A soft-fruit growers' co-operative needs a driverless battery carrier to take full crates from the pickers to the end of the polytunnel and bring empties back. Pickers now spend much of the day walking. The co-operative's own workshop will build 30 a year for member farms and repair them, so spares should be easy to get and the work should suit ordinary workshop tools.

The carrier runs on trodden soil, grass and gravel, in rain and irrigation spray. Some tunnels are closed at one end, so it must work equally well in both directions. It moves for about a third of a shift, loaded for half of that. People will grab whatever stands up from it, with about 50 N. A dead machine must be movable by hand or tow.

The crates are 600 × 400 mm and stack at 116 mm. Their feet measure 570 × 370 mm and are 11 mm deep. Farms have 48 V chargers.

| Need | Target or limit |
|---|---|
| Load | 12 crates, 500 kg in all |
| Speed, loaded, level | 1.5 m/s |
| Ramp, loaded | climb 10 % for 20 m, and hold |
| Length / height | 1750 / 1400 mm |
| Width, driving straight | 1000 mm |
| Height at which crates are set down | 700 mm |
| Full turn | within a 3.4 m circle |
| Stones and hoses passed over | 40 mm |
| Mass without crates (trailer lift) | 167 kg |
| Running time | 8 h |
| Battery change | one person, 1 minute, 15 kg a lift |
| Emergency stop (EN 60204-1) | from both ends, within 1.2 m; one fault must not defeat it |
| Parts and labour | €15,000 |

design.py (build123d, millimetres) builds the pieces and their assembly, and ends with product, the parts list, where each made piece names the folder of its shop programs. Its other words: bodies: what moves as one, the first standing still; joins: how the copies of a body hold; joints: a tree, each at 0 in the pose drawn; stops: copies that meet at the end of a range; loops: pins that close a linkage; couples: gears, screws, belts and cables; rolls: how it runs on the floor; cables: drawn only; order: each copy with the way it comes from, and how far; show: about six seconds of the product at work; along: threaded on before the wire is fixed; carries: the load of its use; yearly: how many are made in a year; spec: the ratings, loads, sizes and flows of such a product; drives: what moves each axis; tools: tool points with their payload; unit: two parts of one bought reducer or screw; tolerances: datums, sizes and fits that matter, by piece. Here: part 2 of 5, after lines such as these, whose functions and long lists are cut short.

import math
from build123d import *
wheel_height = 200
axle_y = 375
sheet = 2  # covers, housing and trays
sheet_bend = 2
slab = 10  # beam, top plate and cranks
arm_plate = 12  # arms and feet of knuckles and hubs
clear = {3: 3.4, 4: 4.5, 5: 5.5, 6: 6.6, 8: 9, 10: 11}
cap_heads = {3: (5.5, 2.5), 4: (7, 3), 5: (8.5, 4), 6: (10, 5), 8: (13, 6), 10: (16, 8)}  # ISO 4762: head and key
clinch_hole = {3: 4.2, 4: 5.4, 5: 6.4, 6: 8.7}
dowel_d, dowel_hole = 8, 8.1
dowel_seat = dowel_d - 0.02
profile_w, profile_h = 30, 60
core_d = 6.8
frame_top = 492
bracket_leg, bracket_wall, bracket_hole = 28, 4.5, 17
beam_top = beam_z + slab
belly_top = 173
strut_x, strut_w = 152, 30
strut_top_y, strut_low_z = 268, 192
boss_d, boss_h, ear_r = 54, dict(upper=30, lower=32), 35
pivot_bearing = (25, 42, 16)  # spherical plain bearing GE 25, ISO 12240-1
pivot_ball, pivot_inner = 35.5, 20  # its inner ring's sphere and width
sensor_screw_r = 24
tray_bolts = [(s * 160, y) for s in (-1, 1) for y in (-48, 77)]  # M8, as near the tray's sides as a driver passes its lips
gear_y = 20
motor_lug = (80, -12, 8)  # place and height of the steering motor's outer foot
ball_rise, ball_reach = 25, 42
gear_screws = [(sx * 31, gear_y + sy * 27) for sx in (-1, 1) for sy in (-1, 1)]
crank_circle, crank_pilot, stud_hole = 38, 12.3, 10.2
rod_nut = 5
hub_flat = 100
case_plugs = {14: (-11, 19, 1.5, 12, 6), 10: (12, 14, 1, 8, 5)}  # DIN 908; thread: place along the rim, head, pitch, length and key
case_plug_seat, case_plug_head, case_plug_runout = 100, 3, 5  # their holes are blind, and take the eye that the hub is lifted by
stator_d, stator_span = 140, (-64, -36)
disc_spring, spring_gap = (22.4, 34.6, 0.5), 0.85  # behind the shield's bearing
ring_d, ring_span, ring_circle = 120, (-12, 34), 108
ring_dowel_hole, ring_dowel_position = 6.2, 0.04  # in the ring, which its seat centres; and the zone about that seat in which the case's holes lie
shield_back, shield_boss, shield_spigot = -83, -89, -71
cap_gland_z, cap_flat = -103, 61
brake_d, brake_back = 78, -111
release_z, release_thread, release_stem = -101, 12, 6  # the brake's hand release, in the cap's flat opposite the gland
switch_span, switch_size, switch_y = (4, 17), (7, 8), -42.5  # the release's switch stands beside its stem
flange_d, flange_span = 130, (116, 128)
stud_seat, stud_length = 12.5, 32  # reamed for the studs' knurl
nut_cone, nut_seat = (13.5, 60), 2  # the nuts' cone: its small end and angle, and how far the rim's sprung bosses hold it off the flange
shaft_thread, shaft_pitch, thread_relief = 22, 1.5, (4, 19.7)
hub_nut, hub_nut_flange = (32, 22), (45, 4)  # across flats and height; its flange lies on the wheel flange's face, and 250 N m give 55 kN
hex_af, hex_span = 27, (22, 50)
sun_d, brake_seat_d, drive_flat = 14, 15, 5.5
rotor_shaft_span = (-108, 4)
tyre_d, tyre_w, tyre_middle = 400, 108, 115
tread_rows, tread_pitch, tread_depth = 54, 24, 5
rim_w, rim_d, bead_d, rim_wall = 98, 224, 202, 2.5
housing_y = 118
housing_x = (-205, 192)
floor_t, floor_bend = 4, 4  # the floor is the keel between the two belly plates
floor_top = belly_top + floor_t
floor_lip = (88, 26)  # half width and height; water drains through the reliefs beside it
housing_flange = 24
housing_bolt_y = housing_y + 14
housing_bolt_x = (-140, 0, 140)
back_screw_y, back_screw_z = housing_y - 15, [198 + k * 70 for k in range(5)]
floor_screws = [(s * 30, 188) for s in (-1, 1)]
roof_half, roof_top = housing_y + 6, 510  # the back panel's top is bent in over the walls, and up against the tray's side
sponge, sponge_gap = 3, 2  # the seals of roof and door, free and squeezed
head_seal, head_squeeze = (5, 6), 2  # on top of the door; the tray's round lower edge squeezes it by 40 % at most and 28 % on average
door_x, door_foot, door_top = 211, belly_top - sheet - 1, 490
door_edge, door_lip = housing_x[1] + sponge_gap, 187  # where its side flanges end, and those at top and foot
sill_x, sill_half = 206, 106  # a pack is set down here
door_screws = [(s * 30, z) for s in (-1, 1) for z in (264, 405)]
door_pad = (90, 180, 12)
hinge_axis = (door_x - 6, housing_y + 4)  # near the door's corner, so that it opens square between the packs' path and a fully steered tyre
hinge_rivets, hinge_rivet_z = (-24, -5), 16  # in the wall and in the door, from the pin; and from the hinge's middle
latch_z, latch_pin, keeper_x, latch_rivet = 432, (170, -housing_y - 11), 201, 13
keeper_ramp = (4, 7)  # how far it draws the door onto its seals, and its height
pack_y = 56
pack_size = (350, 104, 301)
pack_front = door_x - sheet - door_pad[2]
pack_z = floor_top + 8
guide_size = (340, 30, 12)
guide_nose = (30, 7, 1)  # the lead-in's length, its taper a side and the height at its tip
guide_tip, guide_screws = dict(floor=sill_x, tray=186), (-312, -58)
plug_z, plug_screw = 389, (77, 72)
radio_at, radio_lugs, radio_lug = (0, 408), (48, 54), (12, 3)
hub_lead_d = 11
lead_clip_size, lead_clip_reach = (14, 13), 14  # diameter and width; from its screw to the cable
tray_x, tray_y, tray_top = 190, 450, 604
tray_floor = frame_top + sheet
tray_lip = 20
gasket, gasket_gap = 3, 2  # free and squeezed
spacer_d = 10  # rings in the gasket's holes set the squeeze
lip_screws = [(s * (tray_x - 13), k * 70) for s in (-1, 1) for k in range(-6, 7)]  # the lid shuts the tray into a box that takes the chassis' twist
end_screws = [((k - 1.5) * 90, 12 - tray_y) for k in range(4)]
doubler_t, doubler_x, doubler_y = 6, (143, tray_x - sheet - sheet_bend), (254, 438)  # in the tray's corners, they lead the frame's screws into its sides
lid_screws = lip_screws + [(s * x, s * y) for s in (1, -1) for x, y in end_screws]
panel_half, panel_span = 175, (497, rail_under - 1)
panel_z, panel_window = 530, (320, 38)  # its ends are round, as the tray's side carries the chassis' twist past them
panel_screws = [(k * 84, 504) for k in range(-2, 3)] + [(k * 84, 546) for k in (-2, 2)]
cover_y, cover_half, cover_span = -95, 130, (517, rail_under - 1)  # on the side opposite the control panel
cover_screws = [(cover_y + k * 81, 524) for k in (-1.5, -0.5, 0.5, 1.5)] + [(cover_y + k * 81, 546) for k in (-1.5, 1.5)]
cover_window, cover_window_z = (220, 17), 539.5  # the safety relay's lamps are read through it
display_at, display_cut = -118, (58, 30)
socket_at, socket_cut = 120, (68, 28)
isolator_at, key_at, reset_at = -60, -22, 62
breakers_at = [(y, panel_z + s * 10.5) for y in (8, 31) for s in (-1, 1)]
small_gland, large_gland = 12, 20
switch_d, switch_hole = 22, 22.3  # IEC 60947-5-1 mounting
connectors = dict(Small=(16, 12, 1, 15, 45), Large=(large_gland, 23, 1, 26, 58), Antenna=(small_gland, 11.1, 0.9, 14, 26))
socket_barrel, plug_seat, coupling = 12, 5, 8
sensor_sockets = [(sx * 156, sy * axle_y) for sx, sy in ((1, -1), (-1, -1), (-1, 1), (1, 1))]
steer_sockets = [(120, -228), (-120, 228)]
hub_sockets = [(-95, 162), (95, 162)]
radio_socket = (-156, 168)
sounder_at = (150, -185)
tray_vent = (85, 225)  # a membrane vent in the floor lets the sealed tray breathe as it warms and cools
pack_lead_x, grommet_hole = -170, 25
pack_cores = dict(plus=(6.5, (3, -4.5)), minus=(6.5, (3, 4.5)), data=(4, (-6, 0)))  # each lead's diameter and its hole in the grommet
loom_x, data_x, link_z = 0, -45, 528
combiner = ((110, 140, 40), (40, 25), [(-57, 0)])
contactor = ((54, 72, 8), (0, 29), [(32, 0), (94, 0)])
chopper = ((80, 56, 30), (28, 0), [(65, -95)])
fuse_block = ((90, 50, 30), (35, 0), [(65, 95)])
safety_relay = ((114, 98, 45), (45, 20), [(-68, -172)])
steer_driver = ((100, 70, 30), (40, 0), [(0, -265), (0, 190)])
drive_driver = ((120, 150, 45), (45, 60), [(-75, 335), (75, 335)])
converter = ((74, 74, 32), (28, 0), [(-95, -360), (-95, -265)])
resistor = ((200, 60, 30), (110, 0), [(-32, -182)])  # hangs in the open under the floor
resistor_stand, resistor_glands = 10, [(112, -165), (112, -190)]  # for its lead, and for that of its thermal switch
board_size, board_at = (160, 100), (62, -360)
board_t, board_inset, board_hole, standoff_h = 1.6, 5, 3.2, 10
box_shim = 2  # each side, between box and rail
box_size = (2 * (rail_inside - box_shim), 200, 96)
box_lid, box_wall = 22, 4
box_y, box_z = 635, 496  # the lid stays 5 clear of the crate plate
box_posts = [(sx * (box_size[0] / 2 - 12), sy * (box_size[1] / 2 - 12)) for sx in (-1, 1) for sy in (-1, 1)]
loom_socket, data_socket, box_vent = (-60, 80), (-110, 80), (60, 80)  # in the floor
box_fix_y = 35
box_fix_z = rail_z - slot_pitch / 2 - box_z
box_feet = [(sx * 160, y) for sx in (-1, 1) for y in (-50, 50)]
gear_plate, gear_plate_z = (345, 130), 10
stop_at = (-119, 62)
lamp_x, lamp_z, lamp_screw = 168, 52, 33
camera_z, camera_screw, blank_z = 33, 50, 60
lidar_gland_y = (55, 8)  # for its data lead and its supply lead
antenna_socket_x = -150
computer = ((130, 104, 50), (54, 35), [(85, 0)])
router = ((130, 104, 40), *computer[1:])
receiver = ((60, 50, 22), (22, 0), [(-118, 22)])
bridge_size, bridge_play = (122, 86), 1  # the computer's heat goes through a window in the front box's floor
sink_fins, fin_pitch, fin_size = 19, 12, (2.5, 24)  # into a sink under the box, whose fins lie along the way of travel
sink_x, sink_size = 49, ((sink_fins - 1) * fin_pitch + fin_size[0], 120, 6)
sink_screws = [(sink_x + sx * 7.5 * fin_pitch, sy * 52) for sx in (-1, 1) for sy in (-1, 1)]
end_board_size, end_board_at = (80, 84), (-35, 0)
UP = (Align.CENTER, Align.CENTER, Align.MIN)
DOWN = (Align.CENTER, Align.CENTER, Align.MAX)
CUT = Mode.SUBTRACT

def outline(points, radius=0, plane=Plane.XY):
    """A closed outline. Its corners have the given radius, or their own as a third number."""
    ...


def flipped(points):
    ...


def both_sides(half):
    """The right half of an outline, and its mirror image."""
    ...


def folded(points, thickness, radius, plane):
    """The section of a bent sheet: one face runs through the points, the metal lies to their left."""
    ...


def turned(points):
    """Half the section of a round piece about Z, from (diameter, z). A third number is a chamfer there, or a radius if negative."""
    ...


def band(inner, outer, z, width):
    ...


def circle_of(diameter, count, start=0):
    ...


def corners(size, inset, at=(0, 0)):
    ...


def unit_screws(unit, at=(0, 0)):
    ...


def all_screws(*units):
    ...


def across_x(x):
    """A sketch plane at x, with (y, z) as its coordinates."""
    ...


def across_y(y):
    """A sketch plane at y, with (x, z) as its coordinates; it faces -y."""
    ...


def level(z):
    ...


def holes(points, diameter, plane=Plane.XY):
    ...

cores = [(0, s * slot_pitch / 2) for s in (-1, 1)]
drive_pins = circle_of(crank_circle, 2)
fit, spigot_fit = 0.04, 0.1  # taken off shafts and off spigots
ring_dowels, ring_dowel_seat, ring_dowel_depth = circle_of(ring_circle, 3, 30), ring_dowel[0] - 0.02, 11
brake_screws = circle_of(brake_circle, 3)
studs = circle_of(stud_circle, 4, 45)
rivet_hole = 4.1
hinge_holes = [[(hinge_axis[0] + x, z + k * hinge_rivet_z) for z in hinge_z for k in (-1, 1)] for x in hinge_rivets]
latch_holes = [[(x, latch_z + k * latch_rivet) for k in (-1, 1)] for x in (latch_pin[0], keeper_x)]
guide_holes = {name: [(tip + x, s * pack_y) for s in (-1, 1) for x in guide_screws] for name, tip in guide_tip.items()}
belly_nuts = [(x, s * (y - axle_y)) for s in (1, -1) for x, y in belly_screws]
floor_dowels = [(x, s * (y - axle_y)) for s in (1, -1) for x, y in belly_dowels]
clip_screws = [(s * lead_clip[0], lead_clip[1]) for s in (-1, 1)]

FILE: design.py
def housing_wall(side, rivets, clips=()):
    """A wall at y = side * housing_y, with a flange for the tray and one for the back panel."""
    y, (back, front), relief = side * housing_y, housing_x, 2 * sheet + sheet_bend
    top = [(y, belly_top), (y, frame_top - sheet), (y + side * housing_flange, frame_top - sheet)]
    rear = [(back + 30, y), (back, y), (back, y - side * (housing_flange + 2))]
    with BuildPart() as wall:
        extrude(folded(top[::side], sheet, sheet_bend, across_x(back + relief)), front - back - relief)
        extrude(folded(rear[::side], sheet, sheet_bend, level(floor_top + 1)), frame_top - floor_top - 1 - relief)
        extrude(holes([(x, side * housing_bolt_y) for x in housing_bolt_x], clinch_hole[6], level(frame_top)), -sheet, mode=CUT)
        extrude(holes([(side * back_screw_y, z) for z in back_screw_z], clinch_hole[4], across_x(back)), sheet, mode=CUT)
        extrude(holes([(s * strut_x, strut_low_z) for s in (-1, 1)], clinch_hole[6], across_y(y)), side * sheet, mode=CUT)
        extrude(holes(rivets, rivet_hole, across_y(y)), side * sheet, mode=CUT)
        if clips:
            extrude(holes(clips, clinch_hole[4], across_y(y)), side * sheet, mode=CUT)
    return wall.part


def make_front_wall():
    return housing_wall(-1, latch_holes[0])


def make_rear_wall():
    return housing_wall(1, hinge_holes[0], clip_screws)


def make_housing_floor():
    (back, front), (lip_half, lip_h), zone = housing_x, floor_lip, floor_t + floor_bend + 4
    with BuildPart() as floor:
        with BuildSketch(level(belly_top)):
            add(outline([(x, s * (housing_y - sheet)) for x, s in zip(housing_x + housing_x[::-1], (-1, -1, 1, 1))]))
            add(outline([(0, -sill_half), (sill_x, -sill_half, 3), (sill_x, sill_half, 3), (0, sill_half)]))
            with Locations((back, 0)):
                Rectangle(2 * zone, 2 * (lip_half + floor_t), mode=CUT)
            add(holes(belly_nuts, clinch_hole[6]), mode=CUT)
            add(holes(floor_dowels, dowel_seat), mode=CUT)
            add(holes(guide_holes["floor"], clear[5]), mode=CUT)
        extrude(amount=floor_t)
        extrude(folded([(back, belly_top + lip_h), (back, belly_top), (back + zone, belly_top)], floor_t, floor_bend, Plane.XZ), lip_half, both=True)
        extrude(holes(floor_screws, 4, across_x(back)), floor_t, mode=CUT)
    return floor.part


plug_screws = [(s * plug_screw[0], plug_z + k * plug_screw[1]) for s in (-1, 1) for k in (-1, 1)]
lug_holes = [(sx * radio_lugs[0], sy * radio_lugs[1]) for sx in (-1, 1) for sy in (-1, 1)]
radio_screws = [(radio_at[0] + y, radio_at[1] + z) for y, z in lug_holes]
back_screws = [(s * back_screw_y, z) for s in (-1, 1) for z in back_screw_z]
roof_x = -tray_x - sponge_gap


def make_back_panel():
    """Its roof laps over both walls; a bead of sealant shuts the laps and the walls' bend reliefs."""
    back = housing_x[0]
    with BuildPart() as panel:
        extrude(folded([(back, belly_top), (back, frame_top), (roof_x, frame_top), (roof_x, roof_top)], sheet, sheet_bend, Plane.XZ), roof_half, both=True)
        fillet(panel.edges().filter_by(Axis.X).group_by(Axis.Z)[0] + panel.edges().filter_by(Axis.X).group_by(Axis.Z)[-1], 3)
        with BuildSketch(across_x(back)):
            add(holes(back_screws + floor_screws, clear[4]))
            add(holes(radio_screws, clinch_hole[4]))
            add(holes(plug_screws, clear[6]))
        extrude(amount=-sheet, mode=CUT)
    return panel.part


door_zone = sheet + sheet_bend + 0.5
door_lip_half, seal_span = housing_y - door_zone, (floor_top, door_top - door_zone)


def make_door():
    with BuildPart() as door:
        extrude(folded([(door_edge, -housing_y), (door_x, -housing_y), (door_x, housing_y), (door_edge, housing_y)], sheet, sheet_bend, level(door_foot + door_zone)), door_top - door_foot - 2 * door_zone)
        extrude(folded([(door_lip, door_foot), (door_x, door_foot), (door_x, door_top), (door_lip, door_top)], sheet, sheet_bend, Plane.XZ), door_lip_half, both=True)
        extrude(holes(door_screws, clear[5], across_x(door_x)), -sheet, mode=CUT)
        extrude(holes(hinge_holes[1], rivet_hole, across_y(housing_y)), sheet, mode=CUT)
        extrude(holes(latch_holes[1] + [(keeper_x, door_top - 16)], rivet_hole, across_y(-housing_y)), -sheet, mode=CUT)
    return door.part


def make_door_pad():
    middle = (door_screws[0][1] + door_screws[1][1]) / 2
    with BuildPart() as pad:
        with BuildSketch(across_x(pack_front)):
            with Locations((0, middle)):
                RectangleRounded(*door_pad[:2], 8)
            add(holes(door_screws, 5), mode=CUT)
        extrude(amount=door_pad[2])
    return pad.part


def make_pack_guide():
    """From its tip, where a ramp lifts the pack off the sill and a taper centres it."""
    (length, width, high), (nose, taper, tip) = guide_size, guide_nose
    with BuildPart() as guide:
        with BuildSketch():
            add(outline([(-length, -width / 2), (-nose, -width / 2), (0, taper - width / 2), (0, width / 2 - taper), (-nose, width / 2), (-length, width / 2)]))
            add(holes([(x, 0) for x in guide_screws], 5), mode=CUT)
        extrude(amount=high)
        extrude(outline([(-nose, high), (0, tip), (0, high)], plane=Plane.XZ), width, both=True, mode=CUT)
    return guide.part


# ================================================================ Power tray
gland_play = 0.5
tray_units = {"Combiner": combiner, "Contactor": contactor, "Fuse block": fuse_block, "Chopper": chopper, "Safety relay": safety_relay,
              "Steering driver": steer_driver, "Traction driver": drive_driver, "Converter": converter}
housing_bolts = [(x, s * housing_bolt_y) for s in (-1, 1) for x in housing_bolt_x]
frame_bolts = [(s * x, s * (y - axle_y)) for s in (1, -1) for x, y in tray_bolts]
strut_bolts = [(sx * strut_x, sy * strut_top_y) for sy in (-1, 1) for sx in (-1, 1)]
pack_leads = [(pack_lead_x, s * pack_y) for s in (-1, 1)]
board_holes = corners(board_size, board_inset, board_at)


def make_power_tray():
    half = [(tray_x, frame_top), (tray_x, tray_top), (tray_x - tray_lip - 2, tray_top)]
    with BuildPart() as tray:
        extrude(folded(flipped(half) + half, sheet, sheet_bend, Plane.XZ), tray_y, both=True)
        with BuildSketch(level(frame_top)):
            for points, d in ((housing_bolts + strut_bolts, clear[6]), (frame_bolts, clear[8]), (guide_holes["tray"], clear[5]), (all_screws(*tray_units.values(), resistor), clear[4]), (board_holes, clinch_hole[3]),
                              (pack_leads, grommet_hole), (resistor_glands + [tray_vent], small_gland + gland_play), (sensor_sockets + [radio_socket], connectors["Small"][0] + gland_play),
                              (steer_sockets + hub_sockets, connectors["Large"][0] + gland_play), ([sounder_at], switch_hole)):
                add(holes(points, d))
        extrude(amount=sheet, mode=CUT)
        with BuildSketch(across_x(tray_x)):
            with Locations((0, panel_z)):
                SlotOverall(*panel_window)
            add(holes(panel_screws, clinch_hole[4]))
        extrude(amount=-sheet, mode=CUT)
        with BuildSketch(across_x(-tray_x)):
            with Locations((cover_y, cover_window_z)):
                RectangleRounded(*cover_window, 3)
            add(holes(cover_screws, clinch_hole[4]))
        extrude(amount=sheet, mode=CUT)
        extrude(holes(lip_screws, clinch_hole[5], level(tray_top)), -sheet, mode=CUT)
    return tray.part


def make_tray_doubler():
    """Drawn for the corner at +x and +y; turned over, it fits the next."""
    here = lambda points: [(x, y) for x, y in points if x > 0 and y > 0]
    with BuildPart() as doubler:
        with BuildSketch():
            add(outline([(x, y) for x, y in zip(doubler_x + doubler_x[::-1], sorted(2 * doubler_y))], 5))
            for points, d in ((frame_bolts, clear[8]), (strut_bolts, clear[6]), (sensor_sockets, connectors["Small"][0] + gland_play)):
                add(holes(here(points), d), mode=CUT)
        extrude(amount=doubler_t / 2, both=True)
    return doubler.part


def make_tray_end():
    """Its flange lies between the tray's lips; the weld runs all round and closes the bend reliefs."""
    side, top, lip = tray_x - sheet, tray_top - sheet, tray_x - tray_lip - 2.5
    with BuildPart() as end:
        with BuildSketch(across_y(sheet - tray_y)):
            add(outline(both_sides([(side, tray_floor), (side, top), (lip + sheet, top, 0), (lip + sheet, top - 4, 0), (lip, top - 4, 0)]), sheet_bend + 0.5))
            add(holes([(loom_x, link_z)], large_gland + gland_play), mode=CUT)
            add(holes([(data_x, link_z)], small_gland + gland_play), mode=CUT)
        extrude(amount=sheet)
        extrude(folded([(tray_lip - tray_y, tray_top), (-tray_y, tray_top), (-tray_y, top - 4)], sheet, sheet_bend, Plane.YZ), lip, both=True)
        extrude(holes(end_screws, clinch_hole[5], level(tray_top)), -sheet, mode=CUT)
    return end.part


def make_lid_gasket():
    with BuildPart() as seal:
        with BuildSketch():
            RectangleRounded(2 * tray_x - 6, 2 * tray_y - 6, 4)
            RectangleRounded(2 * (tray_x - tray_lip - 1), 2 * (tray_y - tray_lip), 4, mode=CUT)
            add(holes(lid_screws, spacer_d + 0.2), mode=CUT)
        extrude(amount=gasket)
    return seal.part


def make_tray_lid():
    with BuildPart() as lid:
        with BuildSketch():
            RectangleRounded(2 * tray_x, 2 * tray_y, 5)
            add(holes(lid_screws, clear[5]), mode=CUT)
        extrude(amount=sheet)
    return lid.part


def make_control_panel():
    with BuildPart() as panel:
        with BuildSketch(across_x(tray_x)):
            add(outline(both_sides([(panel_half, panel_span[0]), (panel_half, panel_span[1])]), 3))
            add(holes(panel_screws, clear[4]), mode=CUT)
            add(holes([(y, panel_z) for y in (isolator_at, key_at, reset_at)], switch_hole), mode=CUT)
            add(holes(breakers_at, small_gland + gland_play), mode=CUT)
            for y, size in ((display_at, display_cut), (socket_at, socket_cut)):
                with Locations((y, panel_z)):
                    RectangleRounded(*size, 1, mode=CUT)
        extrude(amount=sheet)
    return panel.part


def make_side_cover():
    with BuildPart() as cover:
        with BuildSketch(across_x(-tray_x)):
            with Locations((cover_y, sum(cover_span) / 2)):
                RectangleRounded(2 * cover_half, cover_span[1] - cover_span[0], 3)
            add(holes(cover_screws, clear[4]), mode=CUT)
        extrude(amount=-sheet)
    return cover.part


def make_heat_bridge():
    with BuildPart() as bridge:
        with BuildSketch():
            RectangleRounded(*bridge_size, 4)
            add(holes(unit_screws(computer), clear[4]), mode=CUT)
        extrude(amount=gear_plate_z)
    return bridge.part


def sink_section():
    """The fins rise from y = 0; the base lies below."""
    (wide, _, base), (thick, high) = sink_size, fin_size
    with BuildSketch() as section:
        Rectangle(wide, base, align=(Align.CENTER, Align.MAX))
        with GridLocations(fin_pitch, 0, sink_fins, 1):
            Rectangle(thick, high, align=(Align.CENTER, Align.MIN))
        fillet(section.vertices(), 0.8)
    return section.sketch


sink_holes = {name: [(x - sink_x, y) for x, y in points] for name, points in (("box", sink_screws), ("computer", all_screws(computer)))}


def make_heat_sink():
    """Its z runs along the fins, as the box's y does."""
    _, long, base = sink_size
    with BuildPart() as sink:
        extrude(sink_section(), long / 2, both=True)
        for name, d in (("box", 4), ("computer", clear[4])):
            extrude(holes(sink_holes[name], d, Plane.XZ), base, mode=CUT)
    return sink.part


end_board_holes = corners(end_board_size, board_inset, end_board_at)


def make_gear_plate():
    with BuildPart() as mount:
        with BuildSketch():
            RectangleRounded(*gear_plate, 6)
            add(holes(box_feet + all_screws(computer, receiver), clear[4]), mode=CUT)
            add(holes(end_board_holes, clinch_hole[3]), mode=CUT)
        extrude(amount=sheet)
    return mount.part


def bare_board(size):
    with BuildPart() as board:
        with BuildSketch():
            Rectangle(*size)
            add(holes(corners(size, board_inset), board_hole), mode=CUT)
        extrude(amount=board_t)
    return board.part


def make_control_board():
    return bare_board(board_size)


def make_end_board():
    return bare_board(end_board_size)


# ================================================================ Standard parts
pitch = {3: 0.5, 4: 0.7, 5: 0.8, 6: 1, 8: 1.25, 10: 1.5, 12: 1.75}
button_heads = {3: (5.7, 2), 4: (7.6, 2.5), 5: (9.5, 3), 6: (10.5, 4), 8: (14, 5)}  # ISO 7380
hexagons = {3: (5.5, 2.4, 2), 6: (10, 5.2, 4), 10: (16, 8.4, 6.4)}  # across flats, nut, bolt head
clinch_nuts = {4: (7.9, 2), 5: (8.7, 2), 6: (11, 4)}


def hexagon(across, plane=Plane.XY):
    with BuildSketch(plane) as sketch:
        RegularPolygon(across / 2, 6, major_radius=False)
    return sketch.sketch


def shank(d, length):
    return [(0, -length), (d, -length, min(0.12 * d, 0.6)), (d, 0)]


def make_cap_screw(d, length):
    head, key = cap_heads[d]
    with BuildPart() as screw:
        revolve(turned([*shank(d, length), (head, 0), (head, d, 0.1 * d), (0, d)]))
        extrude(hexagon(key, level(d)), -0.55 * d, mode=CUT)
    return screw.part


def make_button_screw(d, length):
    (head, key), high = button_heads[d], 0.55 * d
    with BuildPart() as screw:
        revolve(turned([*shank(d, length), (head, 0), (head, 0.15 * high), (0.9 * head, 0.45 * high), (1.3 * key, high), (0, high)]))
        extrude(hexagon(key, level(high)), -0.6 * high, mode=CUT)
    return screw.part


def make_sunk_screw(length):
    """ISO 10642 M8, from the top of its head."""
    d, head = 8, 17.92
    with BuildPart() as screw:
        revolve(turned([*shank(d, length)[:2], (d, (d - head) / 2), (head, 0), (0, 0)]))
        extrude(hexagon(5), -3, mode=CUT)
    return screw.part


def make_hex_bolt(d, length):
    across, _, high = hexagons[d]
    with BuildPart() as bolt:
        revolve(turned([*shank(d, length), (0, 0)]))
        extrude(hexagon(across), high)
    return bolt.part


def make_nut(d, across=None, high=None, insert=0):
    across, high = across or hexagons[d][0], high or hexagons[d][1]
    with BuildPart() as nut:
        extrude(hexagon(across), high)
        revolve(turned([(0, 0), (1.17 * across, 0, 0.07 * across), (1.17 * across, high, 0.07 * across), (0, high)]), mode=Mode.INTERSECT)
        if insert:
            revolve(turned([(0, high), (0.94 * across, high), (0.94 * across, high + insert, insert / 3), (0, high + insert)]))
        Hole(d / 2)
    return nut.part


def make_ring(bore, outside, high, edge=0):
    """A washer, a standoff, a magnet, a seal or one ring of a bearing."""
    with BuildPart() as ring:
        revolve(band(bore, outside, 0, high))
        if edge:
            chamfer(ring.edges().filter_by(GeomType.CIRCLE), edge)
    return ring.part


def make_clinch_nut(d):
    body, high = clinch_nuts[d]
    with BuildPart() as nut:
        revolve(turned([(d, -0.9), (clinch_hole[d], -0.9), (clinch_hole[d], 0), (body, 0), (body, high), (d, high)]))
    return nut.part


def make_rivet(grip):
    with BuildPart() as rivet:
        revolve(turned([(0, -grip - 2.4), (3, -grip - 2.1), (6, -grip - 1), (7, -grip), (4, -grip), (4, 0), (7, 0), (6, 1), (3, 2.1), (0, 2.4)]))
    return rivet.part


def make_dowel(d, length):
    with BuildPart() as dowel:
        revolve(turned([(0, 0), (d, 0, d / 10), (d, length, d / 10), (0, length)]))
    return dowel.part


def make_disc_spring():
    """Its outer rim presses the bearing's outer ring; 1.2 high when free."""
    (bore, outside, thick), press = disc_spring, 0.1
    with BuildPart() as spring:
        revolve(turned([(bore, -press), (outside, spring_gap + press - thick), (outside, spring_gap + press), (bore, thick - press)]))
    return spring.part


def make_o_ring(bore):
    with BuildPart() as ring:
        Torus(bore / 2 + 1, 1)
    return ring.part


def make_circlip(bore, groove, thick):
    with BuildPart() as clip:
        revolve(band(bore, groove - 0.1, 0, thick), revolution_arc=335)
    return clip.part


def make_hub_nut():
    (across, high), (flange, thick) = hub_nut, hub_nut_flange
    with BuildPart() as nut:
        add(make_nut(shaft_thread, across, high))
        revolve(turned([(shaft_thread, 0), (flange, 0, 0.5), (flange, thick), (across, thick + 2.5), (shaft_thread, thick + 2.5)]))
    return nut.part


def make_screw_plug(d):
    _, head, _, length, key = case_plugs[d]
    with BuildPart() as plug:
        revolve(turned([*shank(d, length), (head, 0), (head, case_plug_head, 0.6), (0, case_plug_head)]))
        extrude(hexagon(key, level(case_plug_head)), -d / 2, mode=CUT)
    return plug.part


def make_lead_clip():
    """z = 0 is the wall, with the screw at the origin; the cable runs along y."""
    d, wide = lead_clip_size
    with BuildPart() as clip:
        with BuildSketch(Plane.XZ):
            add(outline([(-wide / 2, 0), (lead_clip_reach, 0), (lead_clip_reach, sheet), (-wide / 2, sheet)]))
            with Locations((lead_clip_reach, d / 2)):
                Circle(d / 2)
                Circle(hub_lead_d / 2, mode=CUT)
        extrude(amount=wide / 2, both=True)
        Hole(clear[4] / 2)
    return clip.part


def make_slot_nut():
    """z = 0 is the face of the profile; x runs along the slot."""
    with BuildPart() as nut:
        extrude(outline(both_sides([(3.8, -0.5), (3.8, -2.2), (7.7, -2.2), (7.7, -4.5), (4.7, -7.5)]), plane=Plane.YZ), 8, both=True)
        Hole(6 / 2)
    return nut.part


def make_box_shim():
    """Its slot opens toward +x."""
    with BuildPart() as shim:
        with BuildSketch():
            RectangleRounded(28, 20, 3)
            SlotCenterPoint((14, 0), (0, 0), clear[6], mode=CUT)
        extrude(amount=box_shim)
    return shim.part


def make_rail_cap():
    with BuildPart() as cap:
        with BuildSketch():
            RectangleRounded(profile_w, profile_h, 2)
        extrude(amount=3)
        chamfer(cap.edges().group_by(Axis.Z)[-1], 1)
        extrude(holes(cores, core_d + 0.1), -10)
    return cap.part


def make_corner_bracket():
    """Its legs lie on z = 0 and on x = 0."""
    leg, wall = bracket_leg, bracket_wall
    with BuildPart() as bracket:
        extrude(outline([(0, 0), (leg, 0), (leg, wall), (wall, leg), (0, leg)], plane=Plane.XZ), leg / 2, both=True)
        with Locations((wall, 0, wall)):
            Box(leg, leg - 6, leg, align=(Align.MIN, Align.CENTER, Align.MIN), mode=CUT)
        extrude(holes([(bracket_hole, 0)], clear[6]), wall, mode=CUT)
        extrude(holes([(0, bracket_hole)], clear[6], across_x(0)), wall, mode=CUT)
    return bracket.part


gland_thread = 10
gland_sizes = {small_gland: (15, 20, 6.6), large_gland: (24, 26, 12.6)}  # across flats, height, bore


def make_gland(d):
    across, high, bore = gland_sizes[d]
    with BuildPart() as gland:
        revolve(turned([*shank(d, gland_thread), (d, 7), (across - 0.5, 7), (across - 0.5, high, -across / 5), (0, high)]))
        extrude(hexagon(across), 5)
        extrude(hexagon(across, level(8)), high / 4)
        Hole(bore / 2)
    return gland.part


vent_size, vent_bore = (17, 8), 7  # across flats and height
vent_membrane, vent_port = (3, 0.5), 2  # the membrane's place and thickness, and the ports under the cap


def make_vent():
    """Air passes the bore, the membrane and the ports; water stays outside the membrane."""
    (across, high), (seat, thick) = vent_size, vent_membrane
    with BuildPart() as vent:
        revolve(turned([*shank(small_gland, gland_thread), (across, 0), (across, high, 1), (0, high)]))
        extrude(hexagon(across), seat)
        revolve(band(0, vent_bore, -gland_thread, gland_thread + seat), mode=CUT)
        with BuildSketch(level(seat + thick)):
            Circle(vent_bore / 2)
            with PolarLocations(0, 3, angular_range=180):
                Rectangle(2 * across, vent_port)
        extrude(amount=vent_port, mode=CUT)
    return vent.part


def make_socket(size):
    """z = 0 is the wall's face; a key in its mouth lets the plug in one way only."""
    thread, mouth = connectors[size][:2]
    with BuildPart() as socket:
        revolve(turned([*shank(thread, socket_barrel), (0, 0)]))
        extrude(hexagon(max(thread, mouth) + 4), plug_seat - 1)
        revolve(turned([(0, 0), (mouth, 0), (mouth, plug_seat + coupling, 0.5), (0, plug_seat + coupling)]))
        with BuildSketch(level(plug_seat)):
            Circle(mouth / 2 - 1.5)
            if size != "Antenna":
                with Locations((mouth / 2 - 1.5, 0)):
                    Rectangle(2, 1.5, mode=CUT)
        extrude(amount=coupling, mode=CUT)
    return socket.part


def plug_end(size):
    return plug_seat + connectors[size][4]


def make_plug(size):
    """Drawn as it sits on its socket."""
    _, mouth, _, d, length = connectors[size]
    ring, end = plug_seat + 0.3 * length + 2, plug_end(size)
    with BuildPart() as plug:
        revolve(turned([(mouth, plug_seat), (d, plug_seat, 0.5), (d, ring), (d - 2, ring), (d - 2, end - 0.3 * length), (0.6 * d, end), (0, end), (0, plug_seat + coupling), (mouth, plug_seat + coupling)]))
    return plug.part


def make_grommet():
    with BuildPart() as grommet:
        revolve(turned([(0, -1.5), (grommet_hole + 2, -1.5), (grommet_hole + 2, 0), (grommet_hole, 0), (grommet_hole, sheet), (grommet_hole + 6, sheet), (grommet_hole + 6, sheet + 2, 1), (0, sheet + 2)]))
        for d, spot in pack_cores.values():
            with Locations(spot):
                Hole(d / 2 + 0.1)
    return grommet.part

def make_towing_eye():
    with BuildPart() as eye:
        revolve(turned([*shank(10, 17), (25, 0), (25, 8, 4), (0, 8)]))
        with Locations(Pos(Z=24) * Rot(X=90)):
            Torus(17.5, 5)
    return eye.part


# ================================================================ Bought units: running gear
def make_tyre():
    """4.80/4.00-8 turf tyre with four staggered rows of chevron blocks."""
    crown, half, bead = tyre_d - 2 * tread_depth, tyre_w / 2, rim_w / 2 - 6
    skin = [(bead_d, bead), (rim_d + 2, bead), (rim_d + 26, half - 3, -14), (crown - 90, half, -60), (crown - 18, half - 4, -16), (crown, 16, -60)]
    room = [(bead_d - 2, bead - 8), (rim_d + 12, bead - 8), (rim_d + 40, half - 9, -12), (crown - 24, half - 10, -18)]
    both = lambda side: [(p[0], tyre_middle + s * p[1], *p[2:]) for s in (1, -1) for p in side[::s]]
    with BuildPart() as tyre:
        revolve(turned(both(skin)))
        for d, wide in ((260, tyre_w - 3), (328, tyre_w - 0.6)):  # ribs round the sidewalls
            revolve(band(d, d + 4, tyre_middle - wide / 2, wide))
        blocks = []
        for row in range(4):
            offset = (row - 1.5) * tread_pitch
            wide, long, point = tread_pitch / 2 - 1.2, 8.5, 2.5 * (-1) ** row
            lean = 13 * (row - 1.5) / 1.5 * (1 if row in (0, 3) else 0.6)
            face = Pos(tyre_d / 2 - 0.8 - (4.2 if row in (0, 3) else 0), 0, tyre_middle + offset) * Rot(Y=-lean) * Plane.YZ.location
            chevron = outline([(y + point * (1 if z == 0 else -1), z) for y, z in ((long, -wide), (long, 0), (long, wide), (-long, wide), (-long, 0), (-long, -wide))], plane=Plane(face))
            block = extrude(chevron, -13, mode=Mode.PRIVATE)
            blocks += [Rot(Z=(k + row % 2 / 2) * 360 / tread_rows) * block for k in range(tread_rows)]
        add(blocks)
        revolve(turned(both(room)), mode=CUT)
    return tyre.part


valve_seat = Plane((bead_d / 2 - 5, 0, tyre_middle + 23), x_dir=(0, 1, 0), z_dir=(-5, 0, 4))


def cone_d(rise):
    """The diameter of the wheel nuts' cone, so far above its small end."""
    return nut_cone[0] + 2 * rise * math.tan(math.radians(nut_cone[1] / 2))


def make_rim():
    lip, bead, well, half = rim_d / 2, bead_d / 2, bead_d / 2 - 10, rim_w / 2
    side = [(lip, half), (lip, half - 6), (bead, half - 6), (bead, half - 22), (well, half - 30)]
    seat, disc, boss, rise = flange_span[1], 3, 30, 4
    with BuildPart() as stud_boss:
        revolve(turned([(nut_cone[0], nut_seat), (18, nut_seat), (boss - 5, 0), (boss, 0), (boss, disc), (22, nut_seat + rise), (cone_d(rise), nut_seat + rise)]))
    with BuildPart() as rim:
        revolve(folded([(r, tyre_middle + s * z) for s in (-1, 1) for r, z in side[::-s]], rim_wall, 1.5, Plane.XZ))
        revolve(folded([(30, seat), (68, seat), (77, seat - 7), (well - 1, seat - 7)], disc, 3, Plane.XZ))
        extrude(holes(studs, boss - 1, level(seat)), disc, mode=CUT)
        with Locations(*[(x, y, seat) for x, y in studs]):
            add(stud_boss.part)
        extrude(holes([(0, 0)], 9, valve_seat), 8, both=True, mode=CUT)
    return rim.part


knurl_length, wheel_nut_h = 10, 15


def make_wheel_stud():
    knurl = stud_seat + 0.04
    with BuildPart() as stud:
        revolve(turned([*shank(12, stud_length)[:2], (12, -knurl_length - 1), (knurl, -knurl_length), (knurl, 0), (19, 0), (19, 5, 1), (0, 5)]))
    return stud.part


def make_wheel_nut():
    across, rise = 19, 7.5
    with BuildPart() as nut:
        extrude(hexagon(across), wheel_nut_h)
        revolve(turned([(12, 0), (nut_cone[0], 0), (cone_d(rise), rise), (cone_d(rise), wheel_nut_h, 1.5), (12, wheel_nut_h)]), mode=Mode.INTERSECT)
    return nut.part


def make_pivot_inner_ring():
    with BuildPart() as ring:
        Sphere(pivot_ball / 2)
        revolve(band(pivot_bearing[0], pivot_bearing[1], -pivot_inner / 2, pivot_inner), mode=Mode.INTERSECT)
    return ring.part


def make_pivot_outer_ring():
    _, outside, wide = pivot_bearing
    with BuildPart() as ring:
        revolve(turned([(0, -wide / 2), (outside, -wide / 2, 0.6), (outside, wide / 2, 0.6), (0, wide / 2)]))
        Sphere(pivot_ball / 2 + 0.04, mode=CUT)
    return ring.part


boss_cap_h = 7


def make_boss_cap():
    outside = pivot_bearing[1]
    with BuildPart() as cap:
        revolve(turned([(outside - 4, 0), (outside, 0, 0.6), (outside, boss_cap_h, 0.6), (0, boss_cap_h), (0, boss_cap_h - 1.5), (outside - 4, boss_cap_h - 1.5)]))
    return cap.part


def make_valve():
    with BuildPart() as valve:
        revolve(turned([(0, -1), (9, -1), (9, 12), (7.5, 22), (9, 22), (9, 33, 1), (0, 33)]))
    return valve.part


ball_stud = 26
ball_shank = (30, ball_reach + rod_nut + 20)


def make_ball_socket():
    with BuildPart() as socket:
        revolve(turned([(0, ball_rise + 13), (26, ball_rise + 13, -8), (26, ball_rise - 10, 1), (0, ball_rise - 10)]))
        extrude(holes([(0, ball_rise)], 15, across_x(0)), ball_shank[0])
        extrude(holes([(0, ball_rise)], 10, across_x(0)), ball_shank[1])
        with Locations((0, 0, ball_rise)):
            Sphere(8.05, mode=CUT)
        extrude(holes([(0, 0)], 12), ball_rise, mode=CUT)
    return socket.part


def make_ball_stud():
    with BuildPart() as stud:
        revolve(turned([*shank(10, ball_stud), (20, 0), (25, 5), (20, 7), (25, 10), (22, ball_rise - 10.3), (10, ball_rise - 10.3), (10, ball_rise), (0, ball_rise)]))
        with Locations((0, 0, ball_rise)):
            Sphere(8)
    return stud.part


worm_axis = (27, 35)
steer_outlet = (steer_sockets[0][0], worm_axis[0] + 36, 50)
steer_feet = [(x, y - gear_y) for x, y in gear_screws]
output_face = wheel_height + hub_flat + arm_plate - beam_top


def make_steering_motor():
    with BuildPart() as motor:
        with BuildSketch():
            RectangleRounded(80, 72, 9)
        extrude(amount=16)
        with BuildSketch():
            SlotCenterPoint((motor_lug[0] / 2, motor_lug[1]), motor_lug[:2], 24)
            add(holes([motor_lug[:2]], clear[8]), mode=CUT)
        extrude(amount=motor_lug[2])
        revolve(turned([(0, 4), (88, 4), (88, 52, -8), (52, 52), (52, 62, 2), (0, 62)]))
        for d, start, end in ((40, -38, 45), (52, 45, 75), (58, 75, 146), (40, 146, 152)):
            extrude(holes([worm_axis], d, across_x(start)), end - start)
        extrude(holes([steer_outlet[::2]], 18, across_y(steer_outlet[1])), 24)
        extrude(holes([(0, 0)], 40), 30, mode=CUT)
        extrude(holes(steer_feet, 8), 13, mode=CUT)
    return motor.part


def make_steering_output():
    with BuildPart() as output:
        revolve(turned([(0, output_face - 6), (12, output_face - 6, 0.5), (12, output_face), (54, output_face), (54, -0.2), (39.9, -0.2), (39.9, 29.8), (0, 29.8)]))
        extrude(holes(circle_of(crank_circle, 4, 45), 8, level(output_face)), 13, mode=CUT)
        extrude(holes(drive_pins, dowel_d, level(output_face)), 1 - slab)
        chamfer(output.edges().group_by(Axis.Z)[0], 0.8)
    return output.part


sensor_d, sensor_h, sensor_flange = 40, 12, 4


def make_angle_sensor():
    """The kingpin's screw head and magnet turn in its recess."""
    with BuildPart() as sensor:
        revolve(turned([(0, 4.5), (22, 4.5), (22, 0), (boss_d, 0), (boss_d, sensor_flange, 0.5), (sensor_d, sensor_flange), (sensor_d, sensor_h, 1.5), (0, sensor_h)]))
        extrude(holes(circle_of(2 * sensor_screw_r, 2, 90), clear[3]), sensor_flange, mode=CUT)
    return sensor.part


def flatted(d, plane):
    with BuildSketch(plane) as bore:
        Circle(d / 2)
        with Locations((drive_flat, 0)):
            Rectangle(d, d, align=(Align.MIN, Align.CENTER), mode=CUT)
    return bore.sketch


def make_stator():
    back, front = stator_span
    with BuildPart() as stator:
        revolve(turned([(80, back - 6), (128, back - 6, 2), (128, back), (stator_d - 0.06, back), (stator_d - 0.06, front), (128, front), (128, front + 6, 2), (96, front + 6, 2), (96, front), (90, front), (90, back - 2), (80, back - 2)]))
        with BuildSketch(level(back)):
            with PolarLocations(53, 18):
                Rectangle(18, 4)
        extrude(amount=front - back, mode=CUT)
    return stator.part


def make_rotor():
    back, front = stator_span
    with BuildPart() as rotor:
        revolve(band(30, 89, back, front - back))
        extrude(holes(circle_of(56, 6), 16, level(back)), front - back, mode=CUT)
    return rotor.part


def make_gear_ring():
    with BuildPart() as ring:
        revolve(band(96, ring_d - fit, ring_span[0], ring_span[1] - ring_span[0]))
        extrude(holes(circle_of(ring_circle, 6), clear[5], level(ring_span[0])), ring_span[1] - ring_span[0], mode=CUT)
        extrude(holes(ring_dowels, ring_dowel_hole, level(ring_span[0])), 9, mode=CUT)
    return ring.part


def make_gear_sun():
    with BuildPart() as sun:
        revolve(band(0, 21, ring_span[0], 22))
        extrude(flatted(sun_d, level(ring_span[0])), rotor_shaft_span[1] - ring_span[0], mode=CUT)
    return sun.part


def make_gear_carrier():
    back, front = ring_span
    with BuildPart() as carrier:
        for bore, z, high in ((22, back + 1, 4), (0, back + 22.2, 4), (0, front - 5, 5)):
            revolve(band(bore, 88, z, high))
        extrude(holes(circle_of(58.6, 3), 37, level(back + 5)), 18)
        extrude(holes(circle_of(58.6, 3, 60), 37, level(back + 26)), 16)
        revolve(band(0, 46, back + 26, hex_span[1] - 0.5 - back - 26))
        extrude(hexagon(hex_af, level(hex_span[0] - 0.5)), hex_span[1], mode=CUT)
    return carrier.part


encoder_screws, encoder_h = circle_of(46, 2), 6
bush_length, bush_head, release_reach = 8, 5, 28


def make_brake():
    with BuildPart() as brake:
        revolve(turned([(36, brake_back), (brake_d, brake_back, 1), (brake_d, shield_boss - 8), (62, shield_boss - 8), (62, shield_boss - 3), (brake_d, shield_boss - 3), (brake_d, shield_boss), (36, shield_boss)]))
        extrude(holes(brake_screws, clear[4], level(brake_back)), shield_boss - brake_back, mode=CUT)
        extrude(holes(encoder_screws, 3, level(brake_back)), 6, mode=CUT)
        extrude(holes([(0, release_z)], release_stem + 0.2, across_y(release_reach - cap_flat + 0.5)), cap_flat, mode=CUT)
    return brake.part


def make_release_bush():
    """z = 0 is the cap's flat."""
    with BuildPart() as bush:
        revolve(turned([*shank(release_thread, bush_length), (0, 0)]))
        extrude(hexagon(17), bush_head)
        Hole(release_stem / 2 + 0.05)
    return bush.part


def make_release_knob():
    """A quarter turn of its stem's cam lifts the brake's armature, and turns the stem's flat to the switch, which then opens."""
    inside, outside = -bush_length - 0.1, bush_head + 0.1
    with BuildPart() as knob:
        revolve(turned([*shank(release_stem, release_reach)[:2], (release_stem, inside - 2), (9, inside - 2), (9, inside), (release_stem, inside), (release_stem, outside), (14, outside), (14, outside + 4, 1), (0, outside + 4)]))
        extrude(outline(both_sides([(6, outside + 2), (16, outside + 6, 3), (16, outside + 14, 3)]), plane=Plane.XZ), 2.5, both=True)
        with Locations((0, -release_stem / 2, -cap_flat - switch_y)):
            Box(release_stem, 3, switch_size[0], mode=CUT)
    return knob.part


def make_release_switch():
    """It sits on the brake's rim. The round of the release's stem holds its plunger in, and its contact shut."""
    (near, far), (wide, high) = switch_span, switch_size
    with BuildPart() as switch:
        with BuildSketch(level(release_z - high / 2)):
            add(outline([(near, switch_y - wide / 2), (far, switch_y - wide / 2), (far, 0), (near, 0)], 1))
            Circle(brake_d / 2, mode=CUT)
        extrude(amount=high)
        extrude(holes([(switch_y, release_z)], 2.5, across_x(near)), release_stem / 2 - near)
    return switch.part


def make_brake_hub():
    with BuildPart() as hub:
        revolve(band(0, 35.6, brake_back + 4, shield_boss - brake_back - 5))
        extrude(flatted(brake_seat_d, level(brake_back)), shield_boss - brake_back, mode=CUT)
    return hub.part


def make_encoder():
    with BuildPart() as encoder:
        revolve(band(0, 56, brake_back - encoder_h, encoder_h))
        extrude(holes([(0, 0)], 14, level(brake_back)), -1, mode=CUT)
        extrude(holes(encoder_screws, clear[3], level(brake_back)), -encoder_h, mode=CUT)
    return encoder.part


# ================================================================ Bought units: battery housing
plug_size, plug_nose, plug_foot = (44, 56), (36, 14), (18, 12)
plug_holes = [(plug_screw[0] - pack_y, s * plug_screw[1]) for s in (-1, 1)]
pack_back = pack_front - pack_size[0]


def make_pack():
    """From the middle of its lower front edge. Grooves ride on the guides; the socket is in the back.
    It is pulled by the low handle in front, and carried by the one on top."""
    long, wide, high = pack_size
    pull_z, grip_x, grip_length = 100, -130, 120
    with BuildPart() as pack:
        Box(*pack_size, align=(Align.MAX, Align.CENTER, Align.MIN))
        chamfer(pack.edges().filter_by(Axis.X), 3)
        for z, play in ((floor_top, 1), (frame_top - guide_size[2] - 2, 2)):
            with Locations((0, 0, z - pack_z)):
                Box(long, guide_size[1] + play, guide_size[2], align=(Align.MAX, Align.CENTER, Align.MIN), mode=CUT)
        with Locations((-long, 0, plug_z - pack_z)):
            Box(2 * plug_nose[1] + 2, plug_nose[0] + 1, plug_nose[0] + 1, mode=CUT)
        with Locations((0, 0, pull_z)):
            Box(64, wide - 16, 60, mode=CUT)
        extrude(holes([(-7, pull_z)], 12, Plane.XZ), wide / 2 - 4, both=True)
        with Locations((grip_x, 0, high)):
            Box(grip_length, wide - 16, 50, align=DOWN, mode=CUT)
        extrude(holes([(0, high - 16)], 16, across_x(grip_x)), grip_length / 2 + 4, both=True)
    return pack.part


def make_pack_plug():
    with BuildPart() as plug:
        Box(*plug_size, pack_back - housing_x[0], align=UP)
        with Locations((0, 0, pack_back - housing_x[0])):
            Box(plug_nose[0], plug_nose[0], plug_nose[1], align=UP)
        chamfer(plug.edges().group_by(Axis.Z)[-1], 3)
        with BuildSketch():
            with Locations((plug_holes[0][0], 0)):
                SlotCenterToCenter(2 * plug_screw[1], plug_foot[0], rotation=90)
            add(holes(plug_holes, 6), mode=CUT)
        extrude(amount=plug_foot[1])
    return plug.part


def make_roof_seal():
    with BuildPart() as seal:
        Box(sponge, 2 * roof_half, roof_top - frame_top, align=(Align.MIN, Align.CENTER, Align.MIN))
    return seal.part


def make_head_seal():
    with BuildPart() as seal:
        Box(head_seal[0], 2 * door_lip_half, head_seal[1], align=(Align.MIN, Align.CENTER, Align.MIN))
    return seal.part


def make_door_seal():
    """An angle that is stuck inside a wall and wraps its edge; the wall's outer face is y = 0, and its edge x = 0."""
    leg = 6
    with BuildPart() as seal:
        extrude(outline([(0, 0), (0, -sheet), (-leg, -sheet), (-leg, -2 * sheet), (sponge, -2 * sheet), (sponge, 0)]), (seal_span[1] - seal_span[0]) / 2, both=True)
    return seal.part


hinge_stand = hinge_axis[1] - housing_y


def hinge_leaf(rivet_x, plates, knuckles):
    """Both leaves lie on one side of the pin, the wall's tongue between the door's two tabs. Plates: x from and to, z from and to."""
    with BuildPart() as leaf:
        for x0, x1, z0, z1 in plates:
            extrude(outline([(x0, z0), (x1, z0), (x1, z1), (x0, z1)], plane=across_y(sheet - hinge_stand)), sheet)
        for d, z, high in knuckles:
            extrude(holes([(0, 0)], d, level(z)), high)
        extrude(holes([(rivet_x, s * hinge_rivet_z) for s in (-1, 1)], rivet_hole, Plane.XZ), hinge_stand, mode=CUT)
    return leaf.part


knuckle_d, hinge_pin, leaf_half = 2 * hinge_stand - 0.4, 3.5, hinge_rivet_z + 6


def make_wall_leaf():
    with BuildPart() as leaf:
        add(hinge_leaf(hinge_rivets[0], [(-34, -14, -leaf_half, leaf_half), (-14, 0, -4.9, 4.9)], [(knuckle_d, -4.9, 9.8)]))
        Hole(hinge_pin / 2 + 0.05)
    return leaf.part


def make_door_leaf():
    return hinge_leaf(hinge_rivets[1], [(-11, 0, -leaf_half, -5), (-11, 0, 5, leaf_half)], [(knuckle_d, -10, 5), (hinge_pin, -5, 10), (knuckle_d, 5, 5)])


latch_rise = -latch_pin[1] - housing_y


def latch_bracket(gap, long):
    with BuildPart() as bracket:
        with BuildSketch():
            RectangleRounded(long + 2, 2 * latch_rivet + 10, 3)
            add(holes(circle_of(2 * latch_rivet, 2, 90), rivet_hole), mode=CUT)
        extrude(amount=sheet)
        with Locations(*[(0, s * (gap / 2 + 9) / 2, 0) for s in (-1, 1)]):
            Box(long, 9 - gap / 2, latch_rise + 7, align=UP)
    return bracket.part


def make_latch_anchor():
    with BuildPart() as anchor:
        add(latch_bracket(13.4, 14))
        extrude(holes([(0, latch_rise)], 4, Plane.XZ), 8, both=True)
    return anchor.part


def make_latch_keeper():
    long, top = 8, latch_rise + 7
    with BuildPart() as keeper:
        add(latch_bracket(8.6, long))
        extrude(outline([(long / 2 - keeper_ramp[0], top), (long / 2, top), (long / 2, top - keeper_ramp[1])], plane=Plane.XZ), latch_rivet, both=True, mode=CUT)
    return keeper.part


def make_latch_strap():
    bulb, handle = keeper_x - latch_pin[0] + 4, 74
    with BuildPart() as strap:
        extrude(holes([(0, latch_rise)], 15, Plane.XZ), 6.5, both=True)
        extrude(holes([(0, latch_rise)], 8, across_x(0)), handle)
        extrude(holes([(0, latch_rise)], 15, across_x(bulb)), 9)
        extrude(holes([(handle, latch_rise)], 13, Plane.XZ), 24, both=True)
        fillet(strap.edges().group_by(Axis.Y)[0] + strap.edges().group_by(Axis.Y)[-1], 5)
        extrude(holes([(0, latch_rise)], 4.2, Plane.XZ), 7, both=True, mode=CUT)
    return strap.part


radio_size = (120, 96, 34)


def make_radio():
    with BuildPart() as radio:
        with BuildSketch():
            RectangleRounded(*radio_size[:2], 8)
        extrude(amount=radio_size[2])
        fillet(radio.edges().group_by(Axis.Z)[-1], 3)
        with BuildSketch(level(radio_size[2] - 11)):  # the lid's seam
            Rectangle(*radio_size[:2])
            RectangleRounded(radio_size[0] - 2, radio_size[1] - 2, 7, mode=CUT)
        extrude(amount=1, mode=CUT)
        with BuildSketch():
            with GridLocations(2 * radio_lugs[0], 0, 2, 1):
                SlotCenterToCenter(2 * radio_lugs[1], radio_lug[0], rotation=90)
            add(holes(lug_holes, clear[4]), mode=CUT)
        extrude(amount=radio_lug[1])
    return radio.part


# ================================================================ Bought units: electrics. Terminals are (x, y) on each unit's top
terminal_h, unit_thread = 6, 8
terminals = dict(
    combiner=dict(front_plus=(-40, -60), front_minus=(-40, -44), front_data=(-40, -28), rear_plus=(-40, 44), rear_minus=(-40, 60), rear_data=(-40, 28),
                  out=(30, -55), auxiliary=(35, -22), charge=(35, 50), bus=(0, -14), bus_on=(0, 14)),
    contactor=dict(supply=(0, -13), drives=(0, 13), coil=(-19, 0), mirror=(19, 0)),
    fuse_block=dict(supply=(0, -14), traction_1=(-33, 14), traction_2=(-11, 14), steering=(22, 14), chopper=(33, -10)),
    chopper=dict(supply=(-25, 0), resistor=(25, 0)),
    safety_relay=dict(inputs=(-40, -35), outputs=(0, -35), reset=(40, -35), mirror_1=(-20, 35), mirror_2=(20, 35), speed_1=(-45, 35), speed_2=(45, 35)),
    steer_driver=dict(supply=(0, 22), motor=(36, -22), right=(12, -24), left=(-12, -24), bus=(-36, 18), bus_on=(-36, -6)),
    drive_driver=dict(supply=(-25, -58), motor=(25, -58), bus=(-40, 55), bus_on=(40, 55), stop=(0, 55)),
    converter=dict(supply=(-18, 22), out=(18, 22)),
    computer=dict(supply=(-50, -10), link=(-50, -38), camera=(-20, -38), lidar=(20, 0), receiver=(-50, 20)),
    router=dict(supply=(-50, 38), link=(-36, -38), camera=(-18, -38), lidar=(0, -38), receiver=(18, -38), spare=(36, -38)),
    receiver=dict(antenna=(-18, -10), data=(18, -10), supply=(18, 12)),
)
contactor_h = 58


def cased(unit, plugs, fins=0, can=0):
    """A potted or cased unit with two tapped holes in its base and its terminals on top."""
    long, wide, high = unit[0]
    with BuildPart() as case:
        with BuildSketch():
            RectangleRounded(long, wide, 4)
        extrude(amount=high)
        if fins:
            with Locations((0, 0, high)), GridLocations(0, 7, 1, fins):
                Box(long, 4, 24, mode=CUT)
        if can:
            Cylinder(long / 2 - 2, can, align=UP)
        extrude(holes(list(plugs.values()), 11, level((can or high) - 14)), 14 + terminal_h)
        extrude(holes(unit_screws(unit), 4), unit_thread, mode=CUT)
    return case.part


def make_combiner():
    return cased(combiner, terminals["combiner"], fins=10)


def make_contactor():
    return cased(contactor, terminals["contactor"], can=contactor_h)


def make_fuse_block():
    return cased(fuse_block, terminals["fuse_block"])


def make_chopper():
    return cased(chopper, terminals["chopper"])


def make_safety_relay():
    return cased(safety_relay, terminals["safety_relay"])


def make_brake_resistor():
    """A ribbed aluminium body that its two end brackets hold off the sheet."""
    long, wide, high = resistor[0]
    with BuildPart() as case:
        with Locations((0, 0, resistor_stand)):
            Box(long, wide, high, align=UP)
            with Locations((0, 0, high)), GridLocations(0, 7, 1, 7):
                Box(long - 40, 3, 8, mode=CUT)
        with Locations(*unit_screws(resistor)):
            Box(2 * resistor[1][0] - long, 40, resistor_stand + high / 2, align=UP)
        extrude(holes(unit_screws(resistor), 4), unit_thread, mode=CUT)
    return case.part


def make_steering_driver():
    return cased(steer_driver, terminals["steer_driver"])


def make_traction_driver():
    return cased(drive_driver, terminals["drive_driver"], fins=12)


def make_converter():
    return cased(converter, terminals["converter"], fins=4)


def make_computer():
    return cased(computer, terminals["computer"], fins=12)


def make_router():
    return cased(router, terminals["router"])


def make_satellite_receiver():
    return cased(receiver, terminals["receiver"])


barrel = 32  # of panel parts, behind the face


def panel_part(d, head, high, grip=None):
    """A round part on a threaded barrel; z = 0 is the panel's face."""
    with BuildPart() as part:
        revolve(turned([*shank(d, barrel), (head, 0), (head, high, 1.5), (0, high)]))
        if grip:
            with Locations((0, 0, high)):
                Box(*grip, align=UP)
    return part.part


def make_isolator():
    return panel_part(switch_d, 38, 12, (34, 8, 14))


def make_key_switch():
    return panel_part(switch_d, 29, 8, (3, 18, 24))


def make_reset_button():
    return panel_part(switch_d, 29, 6)


def make_breaker():
    return panel_part(small_gland, 16, 10)


def make_sounder():
    return panel_part(switch_d, 30, 14)


def snap_in(cut, high, recess):
    """A bezel on the panel's face, a body behind it, and a sprung barb at each end."""
    with BuildPart() as part:
        Box(cut[0] + 6, cut[1] + 6, high, align=UP)
        with BuildSketch():
            RectangleRounded(cut[0] - 0.3, cut[1] - 0.3, 1.5)
        extrude(amount=-barrel)
        barb = [(cut[0] / 2 - 1, -sheet), (cut[0] / 2 + 0.5, -sheet), (cut[0] / 2 - 1, -sheet - 8)]
        for side in (barb, flipped(barb)):
            extrude(outline(side, plane=Plane.XZ), 5, both=True)
        with Locations((0, 0, high)):
            Box(cut[0] - 8, cut[1] - 10, recess, align=DOWN, mode=CUT)
    return part.part


def make_display():
    return snap_in(display_cut, 4, 1)


def make_charging_socket():
    return snap_in(socket_cut, 8, 16)


stop_collar = 7


def make_stop_body():
    return panel_part(switch_d, 30, stop_collar)


def make_stop_head():
    with BuildPart() as head:
        revolve(turned([(0, stop_collar), (29, stop_collar), (29, 12), (34, 12), (34, 38), (40, 38), (40, 46, -4), (0, 47)]))
    return head.part


lamp_size, lamp_base = (28, 86), 6
lamp_holes = circle_of(2 * lamp_screw, 2, 90)


def make_lamp_base():
    with BuildPart() as base:
        with BuildSketch():
            SlotOverall(*lamp_size[::-1], rotation=90)
            add(holes(lamp_holes, clear[3]), mode=CUT)
        extrude(amount=lamp_base)
    return base.part


def make_lamp_lens():
    with BuildPart() as lens:
        with BuildSketch(level(lamp_base)):
            SlotOverall(lamp_size[1] - 4, lamp_size[0] - 4, rotation=90)
        extrude(amount=6)
        fillet(lens.edges().group_by(Axis.Z)[-1], 3)
        extrude(holes(lamp_holes, 7, level(lamp_base)), 6, mode=CUT)
    return lens.part


camera_holes = circle_of(2 * camera_screw, 2)


def make_camera():
    long, high, deep, baseline = 164, 32, 37, 120
    with BuildPart() as camera:
        with BuildSketch():
            SlotOverall(long, high)
        extrude(amount=deep)
        fillet(camera.edges().group_by(Axis.Z)[-1], 1.5)
        with BuildSketch(level(deep)):
            SlotOverall(long - 6, high - 6)
        extrude(amount=-1, mode=CUT)
        extrude(holes(circle_of(baseline, 2), 20, level(deep)), -4, mode=CUT)
        extrude(holes(circle_of(baseline, 2), 11, level(deep - 4)), 2)
        extrude(holes(camera_holes, 4), 9, mode=CUT)
    return camera.part


port_size = (26, 13)
camera_leads = dict(data=(5, -4), supply=(3, 5))  # each lead's diameter and its hole in the grommet


def make_port_plug(stem=box_wall + 2, leads=()):
    with BuildPart() as plug:
        with BuildSketch():
            SlotOverall(port_size[0] + 10, port_size[1] + 7)
        extrude(amount=4)
        fillet(plug.edges().group_by(Axis.Z)[-1], 2)
        with BuildSketch():
            SlotOverall(*port_size)
        extrude(amount=-stem)
        for d, x in leads:
            with Locations((x, 0)):
                Hole(d / 2 + 0.1)
    return plug.part


box_face = box_size[1] / 2
link_height = link_z - box_z
box_fixings = [(s * box_fix_y, box_fix_z) for s in (-1, 1)]
lid_seat = 8


def flutes(size, high):
    """The pairs of grooves beside the corners of box and lid, in the two sides across x."""
    with BuildPart() as grooves:
        with GridLocations(size[0], size[1] - 44, 2, 2), GridLocations(0, 7, 1, 2):
            Box(1.6, 2.5, high, align=UP)
    return grooves.part


def make_router_box():
    """The enclosure comes with its openings cut to order."""
    long, wide, high = box_size
    with BuildPart() as box:
        with BuildSketch():
            RectangleRounded(long, wide, 9)
        extrude(amount=high)
        fillet(box.edges().group_by(Axis.Z)[0], 3)
        with BuildSketch(level(box_wall)):
            RectangleRounded(long - 2 * box_wall, wide - 2 * box_wall, 5)
            add(holes(box_posts, 18), mode=CUT)
        extrude(amount=high, mode=CUT)
        extrude(holes(box_feet, 12, level(box_wall)), gear_plate_z - box_wall)
        extrude(holes(box_posts, 4, level(high)), -12, mode=CUT)
        extrude(holes(box_feet, 4, level(gear_plate_z)), -8, mode=CUT)
        add(flutes((long, wide), high - 8), mode=CUT)
        with BuildSketch(across_y(-box_face)):
            add(holes([stop_at], switch_hole))
            add(holes([(x, camera_z) for x, _ in camera_holes], clear[4]))
            add(holes([(s * lamp_x, lamp_z + y) for s in (-1, 1) for _, y in lamp_holes], clear[3]))
            add(holes([(s * lamp_x, lamp_z) for s in (-1, 1)], 6))
            with Locations((0, camera_z), (0, blank_z)):
                SlotOverall(*port_size)
        extrude(amount=-box_wall, mode=CUT)
        for spot, size in ((loom_socket, "Large"), (data_socket, "Small")):
            extrude(holes([spot], connectors[size][0] + gland_play), box_wall, mode=CUT)
        extrude(holes([box_vent], small_gland + gland_play), box_wall, mode=CUT)
        extrude(holes([(antenna_socket_x, link_height)], connectors["Antenna"][0] + gland_play, across_y(box_face)), box_wall, mode=CUT)
        extrude(holes([(y, link_height) for y in lidar_gland_y], small_gland + gland_play, across_x(long / 2)), -box_wall, mode=CUT)
        extrude(holes(box_fixings, clear[6], across_x(0)), long, both=True, mode=CUT)
    return box.part


def make_end_box():
    """The same enclosure, with the heat bridge's window in its floor."""
    with BuildPart() as box:
        add(make_router_box())
        with BuildSketch():
            with Locations(*computer[2]):
                RectangleRounded(*[side + 2 * bridge_play for side in bridge_size], 4 + bridge_play)
            add(holes(sink_screws, clear[4]))
        extrude(amount=box_wall, mode=CUT)
    return box.part
